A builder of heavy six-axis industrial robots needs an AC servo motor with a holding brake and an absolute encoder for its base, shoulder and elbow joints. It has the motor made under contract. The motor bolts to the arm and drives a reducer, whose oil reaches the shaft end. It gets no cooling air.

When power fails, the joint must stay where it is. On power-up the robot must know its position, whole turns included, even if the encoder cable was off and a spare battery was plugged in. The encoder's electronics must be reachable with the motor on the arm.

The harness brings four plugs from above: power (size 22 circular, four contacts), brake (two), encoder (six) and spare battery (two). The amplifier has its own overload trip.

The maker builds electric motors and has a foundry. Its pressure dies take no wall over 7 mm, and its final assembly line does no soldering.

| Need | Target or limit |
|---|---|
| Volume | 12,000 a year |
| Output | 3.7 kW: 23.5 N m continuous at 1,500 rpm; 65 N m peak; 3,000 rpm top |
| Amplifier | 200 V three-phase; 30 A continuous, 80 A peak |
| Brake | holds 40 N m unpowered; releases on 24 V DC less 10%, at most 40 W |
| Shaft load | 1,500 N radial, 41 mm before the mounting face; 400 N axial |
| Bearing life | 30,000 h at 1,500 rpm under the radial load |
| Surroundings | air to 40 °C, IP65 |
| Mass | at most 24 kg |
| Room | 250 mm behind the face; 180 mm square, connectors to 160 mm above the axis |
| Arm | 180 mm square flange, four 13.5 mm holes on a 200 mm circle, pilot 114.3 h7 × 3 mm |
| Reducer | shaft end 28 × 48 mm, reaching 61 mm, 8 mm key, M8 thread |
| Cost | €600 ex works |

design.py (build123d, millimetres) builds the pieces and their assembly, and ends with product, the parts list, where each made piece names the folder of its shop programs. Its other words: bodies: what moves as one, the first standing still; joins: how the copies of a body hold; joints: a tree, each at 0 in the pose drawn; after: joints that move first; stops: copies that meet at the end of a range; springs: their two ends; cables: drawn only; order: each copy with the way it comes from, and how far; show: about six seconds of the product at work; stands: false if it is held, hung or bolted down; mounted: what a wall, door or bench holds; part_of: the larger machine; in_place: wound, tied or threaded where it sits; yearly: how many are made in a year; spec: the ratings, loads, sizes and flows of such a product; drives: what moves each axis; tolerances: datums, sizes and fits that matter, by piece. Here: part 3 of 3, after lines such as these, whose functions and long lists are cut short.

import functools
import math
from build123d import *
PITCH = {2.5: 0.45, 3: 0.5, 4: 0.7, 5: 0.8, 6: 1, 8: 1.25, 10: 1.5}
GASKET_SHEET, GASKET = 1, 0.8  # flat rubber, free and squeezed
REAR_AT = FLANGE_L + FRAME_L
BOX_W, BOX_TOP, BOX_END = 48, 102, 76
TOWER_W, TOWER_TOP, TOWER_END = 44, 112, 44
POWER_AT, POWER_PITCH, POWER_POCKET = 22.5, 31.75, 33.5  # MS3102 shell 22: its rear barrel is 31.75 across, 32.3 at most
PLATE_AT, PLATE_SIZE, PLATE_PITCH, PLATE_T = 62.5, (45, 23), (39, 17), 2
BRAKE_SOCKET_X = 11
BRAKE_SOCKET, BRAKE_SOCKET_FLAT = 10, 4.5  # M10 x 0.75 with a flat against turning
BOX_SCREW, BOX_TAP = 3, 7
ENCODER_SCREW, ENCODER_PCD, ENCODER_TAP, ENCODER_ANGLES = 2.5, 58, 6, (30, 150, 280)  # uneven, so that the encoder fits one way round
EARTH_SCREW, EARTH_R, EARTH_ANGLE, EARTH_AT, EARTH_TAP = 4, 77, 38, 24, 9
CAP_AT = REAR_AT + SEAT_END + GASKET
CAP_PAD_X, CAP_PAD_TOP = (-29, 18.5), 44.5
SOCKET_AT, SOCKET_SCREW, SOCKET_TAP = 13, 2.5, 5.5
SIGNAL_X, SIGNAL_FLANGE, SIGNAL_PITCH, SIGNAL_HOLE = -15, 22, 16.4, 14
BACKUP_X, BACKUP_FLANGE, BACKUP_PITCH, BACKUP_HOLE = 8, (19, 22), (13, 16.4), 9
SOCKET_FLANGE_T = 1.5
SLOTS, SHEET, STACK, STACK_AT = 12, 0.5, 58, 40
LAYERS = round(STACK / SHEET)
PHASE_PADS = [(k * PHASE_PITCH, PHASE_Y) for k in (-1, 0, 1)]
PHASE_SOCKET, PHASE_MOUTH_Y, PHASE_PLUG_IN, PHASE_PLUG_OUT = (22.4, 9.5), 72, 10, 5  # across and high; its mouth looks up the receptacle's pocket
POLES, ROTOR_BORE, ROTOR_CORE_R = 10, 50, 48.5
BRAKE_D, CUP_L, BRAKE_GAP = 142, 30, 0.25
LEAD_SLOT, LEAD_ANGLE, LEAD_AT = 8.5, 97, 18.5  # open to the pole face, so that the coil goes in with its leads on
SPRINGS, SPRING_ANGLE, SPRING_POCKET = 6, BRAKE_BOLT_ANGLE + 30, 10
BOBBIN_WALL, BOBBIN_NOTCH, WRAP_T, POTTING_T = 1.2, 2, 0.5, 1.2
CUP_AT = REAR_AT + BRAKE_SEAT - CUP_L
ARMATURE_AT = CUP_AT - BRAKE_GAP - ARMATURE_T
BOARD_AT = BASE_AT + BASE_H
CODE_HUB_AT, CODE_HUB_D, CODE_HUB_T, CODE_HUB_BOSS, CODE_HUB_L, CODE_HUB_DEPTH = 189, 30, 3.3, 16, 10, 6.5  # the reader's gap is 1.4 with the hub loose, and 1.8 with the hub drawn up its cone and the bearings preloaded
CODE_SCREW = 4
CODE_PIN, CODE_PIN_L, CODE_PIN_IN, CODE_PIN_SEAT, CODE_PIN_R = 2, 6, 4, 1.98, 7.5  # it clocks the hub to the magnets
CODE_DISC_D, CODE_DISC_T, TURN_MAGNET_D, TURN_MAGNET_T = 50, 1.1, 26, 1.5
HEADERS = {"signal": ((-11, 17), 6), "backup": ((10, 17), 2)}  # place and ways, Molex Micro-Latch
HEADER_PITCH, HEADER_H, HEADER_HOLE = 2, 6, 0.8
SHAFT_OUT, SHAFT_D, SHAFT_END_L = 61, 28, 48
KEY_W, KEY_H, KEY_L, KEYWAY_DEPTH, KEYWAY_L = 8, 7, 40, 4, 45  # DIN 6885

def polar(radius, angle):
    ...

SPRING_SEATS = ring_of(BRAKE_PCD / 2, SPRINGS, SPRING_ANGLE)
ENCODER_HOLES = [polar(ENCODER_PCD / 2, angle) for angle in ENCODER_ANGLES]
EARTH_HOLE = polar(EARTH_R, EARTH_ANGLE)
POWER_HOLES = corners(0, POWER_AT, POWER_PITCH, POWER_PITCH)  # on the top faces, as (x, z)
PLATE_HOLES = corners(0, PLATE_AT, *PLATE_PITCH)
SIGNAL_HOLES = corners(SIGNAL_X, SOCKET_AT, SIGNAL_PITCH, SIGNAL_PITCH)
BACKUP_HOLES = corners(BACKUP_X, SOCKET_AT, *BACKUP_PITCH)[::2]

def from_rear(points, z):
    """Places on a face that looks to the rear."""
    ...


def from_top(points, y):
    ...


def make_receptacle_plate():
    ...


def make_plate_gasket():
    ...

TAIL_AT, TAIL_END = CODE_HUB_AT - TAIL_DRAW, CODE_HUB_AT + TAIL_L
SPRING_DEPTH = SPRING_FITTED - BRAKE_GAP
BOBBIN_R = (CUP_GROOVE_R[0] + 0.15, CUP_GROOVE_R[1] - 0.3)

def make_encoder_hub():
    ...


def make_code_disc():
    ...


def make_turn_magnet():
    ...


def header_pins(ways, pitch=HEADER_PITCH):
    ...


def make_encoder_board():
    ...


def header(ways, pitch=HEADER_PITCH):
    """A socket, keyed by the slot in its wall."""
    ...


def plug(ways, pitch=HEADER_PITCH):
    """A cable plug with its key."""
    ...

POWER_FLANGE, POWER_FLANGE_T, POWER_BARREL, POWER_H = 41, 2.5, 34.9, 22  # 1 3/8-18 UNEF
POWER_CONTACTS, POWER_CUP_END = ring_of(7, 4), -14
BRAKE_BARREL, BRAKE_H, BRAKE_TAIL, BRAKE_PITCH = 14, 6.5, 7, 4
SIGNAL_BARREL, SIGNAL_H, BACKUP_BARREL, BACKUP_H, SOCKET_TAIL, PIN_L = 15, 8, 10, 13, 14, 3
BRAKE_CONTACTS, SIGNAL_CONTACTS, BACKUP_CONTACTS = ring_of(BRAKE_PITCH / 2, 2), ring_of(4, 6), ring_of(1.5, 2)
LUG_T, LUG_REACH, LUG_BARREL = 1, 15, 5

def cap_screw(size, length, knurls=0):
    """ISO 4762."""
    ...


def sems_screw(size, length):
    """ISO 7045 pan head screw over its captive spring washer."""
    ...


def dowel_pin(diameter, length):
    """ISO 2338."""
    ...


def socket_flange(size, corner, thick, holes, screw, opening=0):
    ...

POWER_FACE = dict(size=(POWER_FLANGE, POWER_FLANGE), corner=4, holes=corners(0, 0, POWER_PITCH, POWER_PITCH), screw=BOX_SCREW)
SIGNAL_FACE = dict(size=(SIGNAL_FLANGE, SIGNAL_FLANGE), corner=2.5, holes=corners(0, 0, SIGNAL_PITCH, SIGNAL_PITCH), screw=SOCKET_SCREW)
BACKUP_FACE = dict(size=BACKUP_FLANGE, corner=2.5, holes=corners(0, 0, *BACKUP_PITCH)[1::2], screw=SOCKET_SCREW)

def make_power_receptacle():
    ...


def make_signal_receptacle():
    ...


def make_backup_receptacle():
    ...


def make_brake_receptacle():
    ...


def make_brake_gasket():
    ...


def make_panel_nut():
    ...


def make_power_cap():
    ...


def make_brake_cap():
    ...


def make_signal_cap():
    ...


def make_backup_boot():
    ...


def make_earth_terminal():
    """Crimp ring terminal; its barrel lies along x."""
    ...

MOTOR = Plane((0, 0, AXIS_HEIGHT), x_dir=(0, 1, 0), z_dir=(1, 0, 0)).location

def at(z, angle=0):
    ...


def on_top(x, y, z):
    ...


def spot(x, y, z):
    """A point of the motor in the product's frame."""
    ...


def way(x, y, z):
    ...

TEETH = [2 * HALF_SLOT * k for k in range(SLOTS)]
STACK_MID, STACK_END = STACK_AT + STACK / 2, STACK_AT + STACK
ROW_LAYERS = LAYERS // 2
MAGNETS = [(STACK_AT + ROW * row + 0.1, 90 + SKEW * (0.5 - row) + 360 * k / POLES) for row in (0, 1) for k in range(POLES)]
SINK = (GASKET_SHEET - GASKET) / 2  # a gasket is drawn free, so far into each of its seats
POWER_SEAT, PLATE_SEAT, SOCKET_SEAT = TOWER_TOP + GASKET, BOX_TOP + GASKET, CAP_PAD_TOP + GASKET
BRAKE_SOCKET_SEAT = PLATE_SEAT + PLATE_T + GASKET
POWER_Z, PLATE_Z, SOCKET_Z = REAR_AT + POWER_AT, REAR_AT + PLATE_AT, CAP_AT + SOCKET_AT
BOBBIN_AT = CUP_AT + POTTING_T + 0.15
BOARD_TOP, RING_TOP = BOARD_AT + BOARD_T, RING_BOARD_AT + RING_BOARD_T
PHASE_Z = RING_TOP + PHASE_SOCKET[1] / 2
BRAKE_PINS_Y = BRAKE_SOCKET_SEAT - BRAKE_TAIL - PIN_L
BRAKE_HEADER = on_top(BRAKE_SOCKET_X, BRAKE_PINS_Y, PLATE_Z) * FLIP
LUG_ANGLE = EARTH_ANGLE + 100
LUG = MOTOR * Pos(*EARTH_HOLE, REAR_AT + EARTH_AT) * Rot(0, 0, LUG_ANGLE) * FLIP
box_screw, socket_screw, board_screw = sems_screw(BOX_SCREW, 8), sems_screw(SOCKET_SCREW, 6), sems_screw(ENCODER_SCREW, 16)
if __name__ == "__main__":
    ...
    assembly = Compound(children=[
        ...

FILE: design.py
        at(TAIL_AT - CODE_PIN_IN) * Pos(0, CODE_PIN_R) * dowel_pin(CODE_PIN, CODE_PIN_L),  # Hub pin-1
        at(CODE_HUB_AT) * make_encoder_hub(),  # Encoder hub-1
        at(CODE_HUB_AT + CODE_HUB_T) * make_code_disc(),  # Code disc-1
        at(CODE_HUB_AT + CODE_HUB_T + CODE_DISC_T) * make_turn_magnet(),  # Turn magnet-1
        at(CODE_HUB_AT + CODE_HUB_L) * cap_screw(CODE_SCREW, 12),  # Hub screw-1
        at(BOARD_AT) * make_encoder_board(),  # Encoder board-1
        *[MOTOR * place * board_screw for place in from_rear(ENCODER_HOLES, BOARD_TOP)],  # Board screw
        at(BOARD_TOP) * Pos(HEADERS["signal"][0]) * header(HEADERS["signal"][1]),  # Signal header-1
        at(BOARD_TOP + 1.5) * Pos(HEADERS["signal"][0]) * plug(HEADERS["signal"][1]),  # Signal plug-1
        at(BOARD_TOP) * Pos(HEADERS["backup"][0]) * header(HEADERS["backup"][1]),  # Backup header-1
        at(BOARD_TOP + 1.5) * Pos(HEADERS["backup"][0]) * plug(HEADERS["backup"][1]),  # Backup plug-1
        LUG * make_earth_terminal(),  # Earth terminal-1
        LUG * Pos(0, 0, LUG_T) * sems_screw(EARTH_SCREW, 8),  # Earth screw-1
        on_top(0, TOWER_TOP - SINK, POWER_Z) * socket_flange(thick=GASKET_SHEET, opening=POWER_POCKET, **POWER_FACE),  # Power gasket-1
        on_top(0, POWER_SEAT, POWER_Z) * make_power_receptacle(),  # Power receptacle-1
        on_top(0, POWER_SEAT + POWER_FLANGE_T, POWER_Z) * make_power_cap(),  # Power cap-1
        on_top(0, BOX_TOP - SINK, PLATE_Z) * make_plate_gasket(),  # Plate gasket-1
        on_top(0, PLATE_SEAT, PLATE_Z) * make_receptacle_plate(),  # Receptacle plate-1
        on_top(BRAKE_SOCKET_X, PLATE_SEAT + PLATE_T - SINK, PLATE_Z) * make_brake_gasket(),  # Brake gasket-1
        on_top(BRAKE_SOCKET_X, BRAKE_SOCKET_SEAT, PLATE_Z) * make_brake_receptacle(),  # Brake receptacle-1
        on_top(BRAKE_SOCKET_X, PLATE_SEAT - 2, PLATE_Z) * make_panel_nut(),  # Panel nut-1
        BRAKE_HEADER * header(2, BRAKE_PITCH),  # Brake header-1
        BRAKE_HEADER * Pos(0, 0, 1.5) * plug(2, BRAKE_PITCH),  # Brake plug-1
        on_top(BRAKE_SOCKET_X, PLATE_SEAT + PLATE_T, PLATE_Z) * make_brake_cap(),  # Brake cap-1
        *[at(REAR_AT) * place * box_screw for place in from_top(POWER_HOLES, POWER_SEAT + POWER_FLANGE_T) + from_top(PLATE_HOLES, PLATE_SEAT + PLATE_T)],  # Box screw
        on_top(SIGNAL_X, CAP_PAD_TOP - SINK, SOCKET_Z) * socket_flange(thick=GASKET_SHEET, opening=SIGNAL_HOLE, **SIGNAL_FACE),  # Signal gasket-1
        on_top(SIGNAL_X, SOCKET_SEAT, SOCKET_Z) * make_signal_receptacle(),  # Signal receptacle-1
        on_top(SIGNAL_X, SOCKET_SEAT + SOCKET_FLANGE_T, SOCKET_Z) * make_signal_cap(),  # Signal cap-1
        on_top(BACKUP_X, CAP_PAD_TOP - SINK, SOCKET_Z) * socket_flange(thick=GASKET_SHEET, opening=BACKUP_HOLE, **BACKUP_FACE),  # Backup gasket-1
        on_top(BACKUP_X, SOCKET_SEAT, SOCKET_Z) * make_backup_receptacle(),  # Backup receptacle-1
        on_top(BACKUP_X, SOCKET_SEAT + SOCKET_FLANGE_T, SOCKET_Z) * make_backup_boot(),  # Backup boot-1
        *[at(CAP_AT) * place * socket_screw for place in from_top(SIGNAL_HOLES + BACKUP_HOLES, SOCKET_SEAT + SOCKET_FLANGE_T)],  # Socket screw
    ])


# ---------------------------------------------------------------- product

FRONT, REAR, TOP, BELOW = [-1, 0, 0], [1, 0, 0], [0, 0, 1], [0, 0, -1]


def copies(name, count, first=1):
    return [f"{name}-{k}" for k in range(first, first + count)]


def put(names, side, travel):
    return {"put": [names] if isinstance(names, str) else names, "from": side, "travel": travel}


def made(name, material, finish):
    return {"folder": name.lower().replace(" ", "_"), "material": material, "finish": finish}


def bought(name, material, finish, grams, **more):
    return {"bought": name, "material": material, "finish": finish, "grams": grams, **more}


def sems(size, length, grams):
    thread = {"male": True, "d": size, "pitch": PITCH[size], "from": [0, 0, 0], "to": [0, 0, -length]}
    return bought(f"pan head screw M{size}x{length} with captive spring washer", "steel", "zinc steel", grams, threads=[thread])


def pack(core, k, sheets):
    """The sheets of one pack, as the die stacks them."""
    return [*copies(f"{core} lamination", sheets - 1, k * (sheets - 1) + 1), f"{core} end sheet-{k + 1}"]


def interlocked(sheets):
    """Each sheet's dimples are clinched into the next."""
    return [[a, b, "crimp"] for a, b in zip(sheets, sheets[1:])]


STATOR_PACKS, ROTOR_PACKS = [pack("Stator", k, LAYERS) for k in range(SLOTS)], [pack("Rotor", k, ROW_LAYERS) for k in (0, 1)]


def segment_joins(k):
    """Tongues and grooves line the wound segments up round a mandrel, and the hot sleeve shrinks onto the ring, which bears it as an arch.
    The resin then bonds all that is on the teeth."""
    ends = (2 * k + 1, 2 * k + 2)
    embedded = [f"Stator coil-{k + 1}", "Connection board-1", "Stator frame-1", *[f"{piece}-{n}" for piece in ("Slot liner", "End insulator") for n in ends]]
    return [*interlocked(STATOR_PACKS[k]),
            *[[f"Stator resin-{k + 1}", name, "glue"] for name in embedded],
            *[[f"{piece}-{n}", sheet, "glue"] for piece in ("End insulator", "Heat pad") for n, sheet in zip(ends, (STATOR_PACKS[k][0], STATOR_PACKS[k][-1]))],
            [f"Stator coil-{k + 1}", "Connection board-1", "solder"]]


def pack_steps(name, sheets, side):
    """The die does this: it presses each sheet onto the last as it blanks it."""
    return {"group": name, "steps": [put(sheet, side, 10) for sheet in sheets]}


def segment_steps(k):
    front, rear = 2 * k + 1, 2 * k + 2
    side = way(*polar(1, TEETH[k] + 90), 0)
    return {"group": f"segment {k + 1}", "steps": [
        {"put": [f"@stator pack {k + 1}"]},
        put(f"Slot liner-{front}", side, 20), put(f"Slot liner-{rear}", [-v for v in side], 20),
        put(f"End insulator-{front}", FRONT, 15), put(f"End insulator-{rear}", REAR, 15),
        put(f"Heat pad-{front}", FRONT, 20), put(f"Heat pad-{rear}", REAR, 20),
        {"put": [f"Stator coil-{k + 1}"], "in_place": "wound"}]}


def lead(d, colour, *points):
    """A wire through points of the motor, each with its direction."""
    return {"d": d, "finish": f"{colour} plastic", "through": [["frame", spot(*place), way(*heading)] for place, heading in points]}


BACKWARD, FORWARD, UPWARD, DOWNWARD, LEFT, RIGHT = (0, 0, 1), (0, 0, -1), (0, 1, 0), (0, -1, 0), (-1, 0, 0), (1, 0, 0)
CUPS_Y, PLUG_TOP, PINS_Y = POWER_SEAT + POWER_CUP_END, BOARD_TOP + HEADER_H + 2, SOCKET_SEAT - SOCKET_TAIL - PIN_L
POWER_LEAD, BRAKE_LEAD, SIGNAL_LEAD = 3.2, 1.4, 0.9
LOOP_R, LOOP_BEND, LOOP_ANGLES, LOOP_AT = 75.6, 10.5, (57.5, 74), CUP_AT + 14  # slack lies in the middle of the gap between brake and housing


def power_cup(number):
    x, y = POWER_CONTACTS[number]
    return x, CUPS_Y, POWER_Z - y


def phase_lead(k, colour):
    """A short, stiff tail between the keyed plug and the receptacle's cup, made up on the bench; it touches nothing."""
    return lead(POWER_LEAD, colour, ((PHASE_PADS[k][0], PHASE_MOUTH_Y + PHASE_PLUG_OUT, PHASE_Z), UPWARD), (power_cup(2 - k), UPWARD))


def earth_lead():
    """From its own screw, in a loop beside the brake: the receptacle hangs 80 mm out of its box on it until the motor is closed."""
    on_loop, round_loop = (lambda angle, z: (*polar(LOOP_R, angle), z)), (lambda angle: (*polar(1, angle + 90), 0))
    barrel = [p + a for p, a in zip(EARTH_HOLE, polar(LUG_REACH, LUG_ANGLE))]
    (first, last), z, cup = LOOP_ANGLES, REAR_AT + EARTH_AT - LUG_BARREL / 2, power_cup(3)
    turn, foot = LOOP_R * math.radians(last - first) / 2, 90 - math.degrees(LOOP_BEND / LOOP_R)
    return lead(POWER_LEAD, "green", ((*barrel, z), (*polar(1, LUG_ANGLE), 0)), (on_loop(first, z + LOOP_BEND + 0.5), BACKWARD), (on_loop(first, LOOP_AT), BACKWARD),
                (on_loop((first + last) / 2, LOOP_AT + turn), round_loop((first + last) / 2)), (on_loop(last, LOOP_AT), FORWARD), (on_loop(last, cup[2] + LOOP_BEND), FORWARD),
                (on_loop(foot, cup[2]), round_loop(foot)), ((0, LOOP_R + LOOP_BEND, cup[2]), UPWARD), (cup, UPWARD))


def brake_lead(colour, side):
    """Sleeved and potted in the cup's slot; it lies in a loop along the cup's rim, so that its plug reaches out of the box."""
    out, z, bend = (*polar(1, LEAD_ANGLE), 0), BOBBIN_AT - POTTING_T + LEAD_AT, LOOP_R - BRAKE_D / 2
    in_slot = lambda r: [p + a for p, a in zip(polar(r, LEAD_ANGLE), polar(1.1 * side, LEAD_ANGLE - 90))]
    rim, pin = in_slot(LOOP_R), (BRAKE_SOCKET_X - side * BRAKE_PITCH / 2, BRAKE_PINS_Y - HEADER_H - 2, PLATE_Z)
    middle, turn, straight = (rim[0] + pin[0]) / 2, (pin[0] - rim[0]) / 2, z - 10
    return lead(BRAKE_LEAD, colour, ((*in_slot(BOBBIN_R[1] - WRAP_T), z), out), ((*in_slot(BRAKE_D / 2), z), out), ((*rim, z - bend), FORWARD), ((*rim, straight), FORWARD),
                ((middle, rim[1], straight - turn), RIGHT), ((pin[0], rim[1], straight), BACKWARD), ((pin[0], rim[1], PLATE_Z - bend), BACKWARD), ((pin[0], rim[1] + bend, PLATE_Z), UPWARD), (pin, UPWARD))


def encoder_leads(name, x, contacts, colours):
    """They lie folded under the cap, so that it can be held aside while the plugs go in."""
    (left, y), ways = HEADERS[name]
    bend, fold_y = 3.5 * SIGNAL_LEAD, -15
    down, back = PLUG_TOP + bend, PLUG_TOP + 3 * bend
    return [lead(SIGNAL_LEAD, colour, ((left + dx, y, PLUG_TOP), BACKWARD), ((left + dx, y - bend, down), DOWNWARD), ((left + dx, fold_y, down), DOWNWARD), ((left + dx, fold_y - bend, down + bend), BACKWARD),
                 ((left + dx, fold_y, back), UPWARD), ((left + dx, y - 5, back), UPWARD), ((x + pin[0], PINS_Y, SOCKET_Z - pin[1]), UPWARD))
            for (dx, _), pin, colour in zip(header_pins(ways), sorted(contacts), colours)]


ROW_MIDDLES = [sheets[ROW_LAYERS // 2] for sheets in ROTOR_PACKS]
DISC = ["Brake disc-1", *copies("Brake lining", 2)]  # it also floats a tenth along its hub when the brake opens
LOCKED = {"Retainer screw": (3, "Front flange-1"), "Spacer screw": (3, "Field cup-1"), "Brake screw": (3, "Field cup-1"), "Cap screw": (4, "Rear housing-1"),
          "Hub screw": (1, "Shaft-1"), "Cable screw": (1, "Rear housing-1"), "Panel nut": (1, "Brake receptacle-1")}  # set in thread-locking compound; the other screws have spring washers
MADE = {
    "Front flange": ("aluminium A356", "black paint"), "Stator frame": ("aluminium 6063-T6", "black paint"),
    "Rear housing": ("aluminium A356", "black paint"), "Encoder cap": ("aluminium A356", "black paint"),
    "Receptacle plate": ("steel DC01", "black paint"), "Plate gasket": ("rubber NBR", "black rubber"), "Cap gasket": ("rubber NBR", "black rubber"),
    "Shaft": ("steel C45", "bright steel"), "Front sleeve": ("structural steel S355", "bright steel"), "Rear sleeve": ("structural steel S355", "bright steel"),
    "Bearing retainer": ("steel DC01", "zinc steel"), "Stator sleeve": ("structural steel S355", "bright steel"),
    **{f"{core} {sheet}": ("electrical steel M400-50A", "grey steel") for core in ("Stator", "Rotor") for sheet in ("lamination", "end sheet")},
    "End insulator": ("PPS-GF40", "white plastic"),
    "Slot liner": ("PET", "white plastic"),  # DMD: polyester film between two polyester mats, which the resin soaks; the bare film bears 130 C
    "Heat pad": ("silicone", "grey rubber"), "Connection board": ("FR4", "green"),
    "Balance ring": ("stainless steel 304", "stainless steel"),
    "Field cup": ("mild steel S235", "zinc steel"), "Armature": ("mild steel S235", "zinc steel"), "Cover plate": ("mild steel S235", "zinc steel"),
    "Brake spacer": ("free-cutting steel 11SMnPb30", "blackened steel"), "Brake spring": ("spring steel", "blackened steel"), "Brake bobbin": ("PA6-GF30", "blue plastic"),
    "Brake hub": ("sintered steel", "grey steel"), "Brake disc": ("steel C45", "bright steel"),
    "Brake lining": ("bakelite", "brown plastic"),
    "Encoder hub": ("aluminium 6061-T6", "aluminium"), "Encoder base": ("PPS-GF40", "black plastic"), "Encoder board": ("FR4", "green"),
}

product = {
    "name": "AC servo motor 3.7 kW with brake and absolute encoder, for a robot axis",
    "yearly": 12000,
    "pieces": {
        **{name: made(name, *look) for name, look in MADE.items()},
        "Stator coil": bought("enamelled copper wire 1.5 mm, class H, 40 turns: winding of the 200 V 3.7 kW servo motor", "copper", "copper", 113),
        "Stator resin": bought("heat-conducting epoxy casting resin, class H, 1 W/m K", "epoxy resin", "black plastic", 33),
        "Phase socket": bought("keyed board socket, 3 pins at 7.5, 600 V 34 A, 150 C", "PPS", "black plastic", 5),
        "Phase plug": bought("keyed plug, 3 contacts at 7.5 for 3.5 mm2, 600 V 34 A, 150 C", "PPS", "black plastic", 6),
        "Magnet": bought("neodymium arc magnet N42UH 28.8 x 24 x 5.7", "neodymium", "nickel", 27.1),
        "Rotor band": bought("aramid tape, soaked in epoxy", "aramid", "yellow plastic", 8),
        "Brake coil": bought("enamelled copper wire 0.5 mm, 680 turns: brake coil 24 V 30 W", "copper", "copper", 380),
        "Potting resin": bought("epoxy potting resin", "epoxy resin", "red plastic", 12),
        "Front bearing outer": bought("ball bearing 6209-2RS C3, 45 x 85 x 19, with polyurea grease for 150 C", "bearing steel 100Cr6", "bright steel", 280),
        "Front bearing inner": bought("ball bearing 6209-2RS C3, 45 x 85 x 19, with polyurea grease for 150 C", "bearing steel 100Cr6", "bright steel", 130),
        "Rear bearing outer": bought("ball bearing 6205-2RS C3, 25 x 52 x 15, with polyurea grease for 150 C", "bearing steel 100Cr6", "bright steel", 83),
        "Rear bearing inner": bought("ball bearing 6205-2RS C3, 25 x 52 x 15, with polyurea grease for 150 C", "bearing steel 100Cr6", "bright steel", 45),
        "Wave washer": bought("slit wave spring washer for bearing 6205, 52.8 x 44.5 x 0.6, 3.9 high, 100 N at 2.4", "spring steel", "bright steel", 2.9, flexible=True),
        "Shaft seal": bought("rotary shaft seal 45 x 62 x 8, type A, fkm", "rubber FKM", "brown rubber", 25),
        "Dust seal": bought("rotary shaft seal 25 x 35 x 7, two lips without a spring, packed with grease, fkm", "rubber FKM", "brown rubber", 7),
        "Seal ring": bought("inner ring LR 20 x 25 x 12.5, hardened and ground", "bearing steel 100Cr6", "bright steel", 17),
        "O-ring": {"bought": "ORING 166x1.5"},
        "Front circlip": bought("shaft circlip DIN 471 45 x 1.75, groove 42.5 x 1.85", "spring steel", "blackened spring steel", 7.2, flexible=True),
        "Hub circlip": bought("shaft circlip DIN 471 30 x 1.5, groove 28.6 x 1.6", "spring steel", "blackened spring steel", 3.2, flexible=True),
        "Output key": bought("square-ended parallel key DIN6885 B 8 x 7 x 40, steel C45", "steel C45", "bright steel", 17.6),
        "Hub key": bought("parallel key DIN6885 A 8 x 7 x 25, steel C45", "steel C45", "bright steel", 10.2),
        "Dowel": {"bought": "ISO2338 4x12"},
        "Stator pin": {"bought": "ISO2338 6x8"},
        "Hub pin": {"bought": "ISO2338 2x6"},
        "Front screw": {"bought": "ISO4762 M10x30", "finish": "blackened steel"},
        "Rear screw": {"bought": "ISO4762 M10x35", "finish": "blackened steel"},
        "Spring washer": bought("conical spring washer 10.3 x 16 x 1.5 for M10 cap screws", "spring steel", "blackened steel", 1.4),
        "Retainer screw": {"bought": "ISO7380 M4x10"},
        "Spacer screw": {"bought": "ISO4762 M5x35"},
        "Brake screw": {"bought": "ISO4762 M6x20", "finish": "blackened steel"},
        "Sealing ring": bought("flat sealing ring DIN 7603 6 x 10 x 1, tinned copper, for M6", "copper", "tin", 0.4),
        "Cap screw": {"bought": "ISO4762 M3x10", "finish": "blackened steel"},
        "Hub screw": {"bought": "ISO4762 M4x12"},
        "Cable screw": {"bought": "ISO7045 M4x6", "finish": "zinc steel"},
        "Box screw": sems(BOX_SCREW, 8, 1), "Socket screw": sems(SOCKET_SCREW, 6, 0.6), "Board screw": sems(ENCODER_SCREW, 16, 0.9), "Earth screw": sems(EARTH_SCREW, 8, 2.2),
        "Earth terminal": bought("bare ring terminal 3.5 mm2, M4", "copper", "tin", 1.2),
        "Code disc": bought("reflective glass code disc 50 x 16 for the iC-PZ205, absolute and incremental tracks", "glass", "chrome", 5),
        "Turn magnet": bought("ring magnet 26 x 16 x 1.5, two poles across", "neodymium", "nickel", 3.7),
        "Signal header": bought("Molex Micro-Latch board socket 53253-0670, 6 pins, 2 A, 105 C", "PA6", "white plastic", 0.4),
        "Signal plug": bought("Molex Micro-Latch plug 51065-0600, keyed, 2 A, 105 C", "PA6", "white plastic", 0.3),
        "Backup header": bought("Molex Micro-Latch board socket 53253-0270, 2 pins, 2 A, 105 C", "PA6", "white plastic", 0.2),
        "Backup plug": bought("Molex Micro-Latch plug 51065-0200, keyed, 2 A, 105 C", "PA6", "white plastic", 0.1),
        "Brake header": bought("keyed socket, 2 pins at 4, 3 A, 125 C", "PA6", "white plastic", 0.3),
        "Brake plug": bought("keyed plug, 2 contacts at 4, 3 A, 125 C", "PA6", "white plastic", 0.2),
        "Power receptacle": bought("circular connector MS3102R22-22P, sealed, 4 pins, 500 V 46 A", "aluminium", "black paint", 55),
        "Brake receptacle": bought("circular connector, 2 pins, M10 panel socket, 125 V 5 A", "zinc", "black paint", 7,
                                   threads=[{"male": True, "d": BRAKE_SOCKET, "pitch": 0.75, "from": [0, 0, 0], "to": [0, 0, -BRAKE_TAIL]}]),
        "Panel nut": bought("thin panel nut M10x0.75, hexagon 12, 2 thick, brass", "brass", "nickel", 0.8, threads=[{"male": False, "d": BRAKE_SOCKET, "pitch": 0.75, "from": [0, 0, 0], "to": [0, 0, 2]}]),
        "Signal receptacle": bought("circular connector, 6 pins, flange socket 22, 60 V 3 A", "zinc", "black paint", 12),
        "Backup receptacle": bought("circular connector, 2 pins, flange socket 19 x 22, 60 V 3 A", "zinc", "black paint", 8),
        "Power gasket": bought("flange gasket for connector shell 22", "rubber NBR", "black rubber", 1),
        "Brake gasket": bought("flat rubber washer 13.5 x 10 x 1 for M10 panel sockets", "rubber NBR", "black rubber", 0.1),
        "Signal gasket": bought("flange gasket for connector 22 x 22", "rubber NBR", "black rubber", 0.4),
        "Backup gasket": bought("flange gasket for connector 19 x 22", "rubber NBR", "black rubber", 0.4),
        "Power cap": bought("dip-moulded dust cap 35 x 27.5", "TPE", "black plastic", 6),
        "Brake cap": bought("dip-moulded dust cap 14 x 10", "TPE", "black plastic", 1),

        "Signal cap": bought("dip-moulded dust cap 15 x 9.5", "TPE", "black plastic", 1),
        "Backup boot": bought("dip-moulded dust cap 10 x 16.5", "TPE", "black plastic", 1.5),
        "Rating label": bought("self-adhesive blank label 44 x 30", "polyester film", "white plastic", 0.3),
    },
    "bodies": {
        "frame": ["Front flange-1"],
        "rotor": ["Shaft-1", "Output key-1", "Front circlip-1", "Front bearing inner-1", "Rear bearing inner-1", "Seal ring-1", *copies("Balance ring", 2), *ROTOR_PACKS[0], *ROTOR_PACKS[1], *copies("Magnet", len(MAGNETS)), "Rotor band-1",
                  "Hub key-1", "Brake hub-1", "Hub circlip-1", *DISC, "Hub pin-1", "Encoder hub-1", "Code disc-1", "Turn magnet-1", "Hub screw-1"],
        "armature": ["Armature-1"],
    },
    "joins": [
        ["Front sleeve-1", "Front flange-1", "press"], ["Rear sleeve-1", "Rear housing-1", "press"],
        ["Shaft seal-1", "Front flange-1", "press"], ["Dust seal-1", "Rear housing-1", "press"],
        ["Front bearing inner-1", "Shaft-1", "press"], ["Rear bearing inner-1", "Shaft-1", "press"], ["Seal ring-1", "Shaft-1", "press"],
        ["Output key-1", "Shaft-1", "press"],  # driven into its P9 keyway, which grips it by two flanks only
        *[[name, "Stator frame-1", "press"] for name in copies("Dowel", 2) + copies("Stator pin", 2)],  # the stator pins go in with sealant
        *[[name, tapped_piece, "glue"] for screw, (count, tapped_piece) in LOCKED.items() for name in copies(screw, count)],
        ["Stator sleeve-1", "Stator frame-1", "press"], *[[name, "Stator sleeve-1", "press"] for name in copies("Stator pin", 2)],
        [STATOR_PACKS[0][LAYERS // 2], "Stator sleeve-1", "press"],
        *[join for k in range(SLOTS) for join in segment_joins(k)],
        *[[name, "Shaft-1", "press"] for name in copies("Balance ring", 2) + ROW_MIDDLES],  # the two packs are shrunk on against play; their tabs take the torque
        *[join for sheets in ROTOR_PACKS for join in interlocked(sheets)],
        *[[f"Magnet-{k + 1}", other, "glue"] for k in range(len(MAGNETS)) for other in (ROW_MIDDLES[k // POLES], "Rotor band-1")],
        *[[name, "Brake disc-1", "glue"] for name in DISC[1:]], *[[name, "Field cup-1", "press"] for name in copies("Brake spacer", 3)],
        ["Brake coil-1", "Brake bobbin-1", "linked"], ["Potting resin-1", "Brake bobbin-1", "glue"], ["Potting resin-1", "Field cup-1", "glue"],
        ["Hub pin-1", "Shaft-1", "press"], ["Code disc-1", "Encoder hub-1", "glue"], ["Turn magnet-1", "Code disc-1", "glue"],
        ["Signal header-1", "Encoder board-1", "solder"], ["Backup header-1", "Encoder board-1", "solder"], ["Phase socket-1", "Connection board-1", "solder"], ["Brake header-1", "Brake receptacle-1", "solder"],
        *[[f"{name} plug-1", f"{name} header-1", "press"] for name in ("Signal", "Backup", "Brake")], ["Phase plug-1", "Phase socket-1", "press"],  # held by their contacts and a friction latch
        ["Power cap-1", "Power receptacle-1", "press"], ["Brake cap-1", "Brake receptacle-1", "press"],
        ["Signal cap-1", "Signal receptacle-1", "press"], ["Backup boot-1", "Backup receptacle-1", "press"],
        ["Rating label-1", "Stator frame-1", "glue"],
    ],
    "joints": [
        {"name": "brake", "type": "slide", "on": "frame", "moves": "armature", "at": spot(0, 0, ARMATURE_AT), "axis": REAR, "range": [0, BRAKE_GAP]},
        {"name": "shaft", "type": "hinge", "on": "frame", "moves": "rotor", "at": spot(0, 0, STACK_MID), "axis": REAR, "after": {"brake": BRAKE_GAP}},
    ],
    "stops": [{"joint": "brake", "at": 0, "between": ["Armature-1", "Brake lining-2"]}, {"joint": "brake", "at": BRAKE_GAP, "between": ["Armature-1", "Field cup-1"]}],
    "springs": [{"copy": f"Brake spring-{k + 1}", "from": ["frame", spot(x, y, CUP_AT + SPRING_DEPTH)], "to": ["armature", spot(x, y, CUP_AT - BRAKE_GAP)]} for k, (x, y) in enumerate(SPRING_SEATS)],
    "drives": [
        # all twelve coils and twenty magnets drive; 3000 rpm is the top speed, and the rated torque holds up to 1500
        {"joint": "shaft", "by": ["Stator coil-1", "Magnet-1"], "rated": 23.5, "peak": 65, "speed": 18000, "brake": True},
    ],
    # Supply, all from the robot's cabinet:
    #   motor, 200 V three-phase from the servo amplifier, 24 A rated and 72 A peak: power receptacle, three 3.5 mm2 leads, phase plug, connection board, coils; earth to its own screw;
    #     the fuses and the overload trip are the amplifier's; 315 W of losses, 186 of them in the copper, leave at 6 W/K through the frame and the arm:
    #     in air of 40 C the frame runs at 92 C, the coils at 121 C and their hottest turn at 125 C
    #   brake, 24 V DC 1.3 A from the controller's fused brake relay with its surge suppressor: brake receptacle, brake plug, two 0.5 mm2 leads, brake coil; a stop opens the relay and the springs close the brake
    #   encoder, 5 V 0.1 A and an RS-485 pair from the amplifier, 3.6 V from the battery: signal receptacle, six leads, signal plug, encoder board
    #   spare battery, 3.6 V, while the encoder cable is off: backup receptacle, two leads, backup plug, encoder board; each battery has its own diode
    "cables": [
        *[phase_lead(k, colour) for k, colour in enumerate(("red", "white", "blue"))],
        earth_lead(), brake_lead("red", 1), brake_lead("black", -1),
        *encoder_leads("signal", SIGNAL_X, SIGNAL_CONTACTS, ("red", "black", "blue", "white", "orange", "grey")),
        *encoder_leads("backup", BACKUP_X, BACKUP_CONTACTS, ("orange", "grey")),
    ],
    "order": [
        *[pack_steps(f"stator pack {k + 1}", sheets, REAR) for k, sheets in enumerate(STATOR_PACKS)],
        pack_steps("rotor pack 1", ROTOR_PACKS[0], REAR), pack_steps("rotor pack 2", ROTOR_PACKS[1], FRONT),
        *[segment_steps(k) for k in range(SLOTS)],
        {"group": "stator", "steps": [*[put(f"@segment {k + 1}", REAR, 95) for k in range(SLOTS)], put("Stator sleeve-1", REAR, 80)]},
        {"group": "connection board", "steps": [{"put": ["Connection board-1"]}, put("Phase socket-1", REAR, 10)]},
        {"group": "wound frame", "steps": [
            # the frame is shrunk on at 200 C; once it is cold, the pin holes are drilled and reamed through frame and sleeve together
            {"put": ["Stator frame-1"]}, put("@stator", REAR, 95), put(copies("Stator pin", 2), TOP, 15), put("@connection board", REAR, 20),
            *[{"put": [sector], "in_place": "poured"} for sector in copies("Stator resin", SLOTS)],
            put("Dowel-1", FRONT, 20), put("Dowel-2", REAR, 20), put("O-ring-1", FRONT, 15), put("O-ring-2", REAR, 20)]},
        {"group": "rotor", "steps": [
            {"put": ["Shaft-1"]}, put("Balance ring-1", REAR, 165), put("@rotor pack 1", REAR, 160), put("@rotor pack 2", REAR, 130),
            *[put(f"Magnet-{k + 1}", way(*polar(1, a), 0), 20) for k, (_, a) in enumerate(MAGNETS)],
            put("Balance ring-2", REAR, 110), {"put": ["Rotor band-1"], "in_place": "wound"},
            put("Hub key-1", TOP, 20), put("Brake hub-1", REAR, 75), put("Hub circlip-1", REAR, 55),
            # the shaft stands on the anvil by its output end, and the press bears on the inner rings
            put(["Rear bearing outer-1", "Rear bearing inner-1"], REAR, 45), put("Seal ring-1", REAR, 25), put("Hub pin-1", REAR, 15)]},
        {"group": "brake coil", "steps": [{"put": ["Brake bobbin-1"]}, {"put": ["Brake coil-1"], "in_place": "wound"}]},
        {"group": "brake disc", "steps": [{"put": ["Brake disc-1"]}, put("Brake lining-1", FRONT, 10), put("Brake lining-2", REAR, 10)]},
        {"group": "brake", "steps": [
            {"put": ["Field cup-1"]}, put("@brake coil", FRONT, 35), {"put": ["Potting resin-1"], "in_place": "poured"},
            put(copies("Brake spacer", 3), FRONT, 20), put(copies("Brake spring", SPRINGS), FRONT, 30), put("Armature-1", FRONT, 25),
            put("@brake disc", FRONT, 20), put("Cover plate-1", FRONT, 15), put(copies("Spacer screw", 3), FRONT, 40)]},
        {"group": "rear end", "steps": [
            {"put": ["Rear housing-1"]}, put("Rear sleeve-1", FRONT, 85), put("Dust seal-1", FRONT, 95), put("Wave washer-1", FRONT, 85), put("@brake", FRONT, 85),
            put(copies("Sealing ring", 3), REAR, 25), put(copies("Brake screw", 3), REAR, 40), put("Earth terminal-1", FRONT, 25), put("Earth screw-1", FRONT, 30)]},
        {"group": "brake socket", "steps": [
            {"put": ["Receptacle plate-1"]}, put("Brake gasket-1", TOP, 10), put("Brake receptacle-1", TOP, 20), put("Panel nut-1", BELOW, 15), put("Brake header-1", BELOW, 10), put("Brake plug-1", BELOW, 10)]},
        {"group": "encoder board", "steps": [{"put": ["Encoder board-1"]}, put(["Signal header-1", "Backup header-1"], REAR, 10)]},
        {"group": "encoder cap", "steps": [
            {"put": ["Encoder cap-1"]}, put(["Signal gasket-1", "Backup gasket-1"], TOP, 10), put(["Signal receptacle-1", "Backup receptacle-1"], TOP, 20), put(copies("Socket screw", 6), TOP, 25)]},
        {"put": ["Front flange-1"]},
        put("Front sleeve-1", REAR, 25), put(["Front bearing outer-1", "Front bearing inner-1"], REAR, 25), put("Bearing retainer-1", REAR, 15), put(copies("Retainer screw", 3), REAR, 20),
        # a tube through the seal's bore backs the inner ring while the rotor is drawn in by the thread in its output end
        put("@rotor", REAR, 110), put("Front circlip-1", FRONT, 85),
        put("@wound frame", REAR, 190), put(copies("Spring washer", 4), FRONT, 20), put(copies("Front screw", 4), FRONT, 50),
        # the brake is held open by its coil while the disc finds the hub's teeth
        put("@rear end", REAR, 105), put(copies("Spring washer", 4, 5), REAR, 20), put(copies("Rear screw", 4), REAR, 50),
        put(["Power gasket-1", "Plate gasket-1"], TOP, 15), put(["Phase plug-1", "Power receptacle-1"], TOP, 55), put("@brake socket", TOP, 25), put(copies("Box screw", 8), TOP, 35), put("Cable screw-1", TOP, 35),
        put("Encoder base-1", REAR, 20), put("Encoder hub-1", REAR, 20), put("Hub screw-1", REAR, 20),
        # the disc is centred on its tracks with the shaft turning, before the glue sets; cone and pin bring it back to that place
        put("Code disc-1", REAR, 20), put("Turn magnet-1", REAR, 20), put("@encoder board", REAR, 20), put(copies("Board screw", 3), REAR, 25),
        put(["Signal plug-1", "Backup plug-1"], REAR, 15), put("Cap gasket-1", REAR, 20), put("@encoder cap", REAR, 25), put(copies("Cap screw", 4), REAR, 35),
        put("Shaft seal-1", FRONT, 80), put("Output key-1", TOP, 20), put("Rating label-1", TOP, 15),
        put(["Power cap-1", "Brake cap-1", "Signal cap-1", "Backup boot-1"], TOP, 30),
    ],
    "show": [
        {"move": {"brake": BRAKE_GAP}, "seconds": 0.5},
        {"move": {"shaft": 1080}, "seconds": 2.5},
        {"move": {"shaft": 450}, "seconds": 1.5},
        {"move": {"shaft": 0}, "seconds": 1},
        {"move": {"brake": 0}, "seconds": 0.5},
    ],
    "tolerances": {"together": [["Stator frame", "Stator sleeve"]]},
    "stands": False, "mounted": ["Front flange-1"], "part_of": "six-axis industrial robot",
    "spec": {
        "grams": 21000,
        "size": [283, 180, 233], "volts": 200, "watts": 3700, "ip": 65,
        "mates": [["Front flange-1", "PCD 200"]],
        "loads": [{"joint": "shaft", "newton_metres": 65}, {"on": "Shaft-1", "newtons": 1500, "way": [0, 0, -1], "at": spot(0, 0, KEY_L / 2 - SHAFT_OUT)}],
    },
}
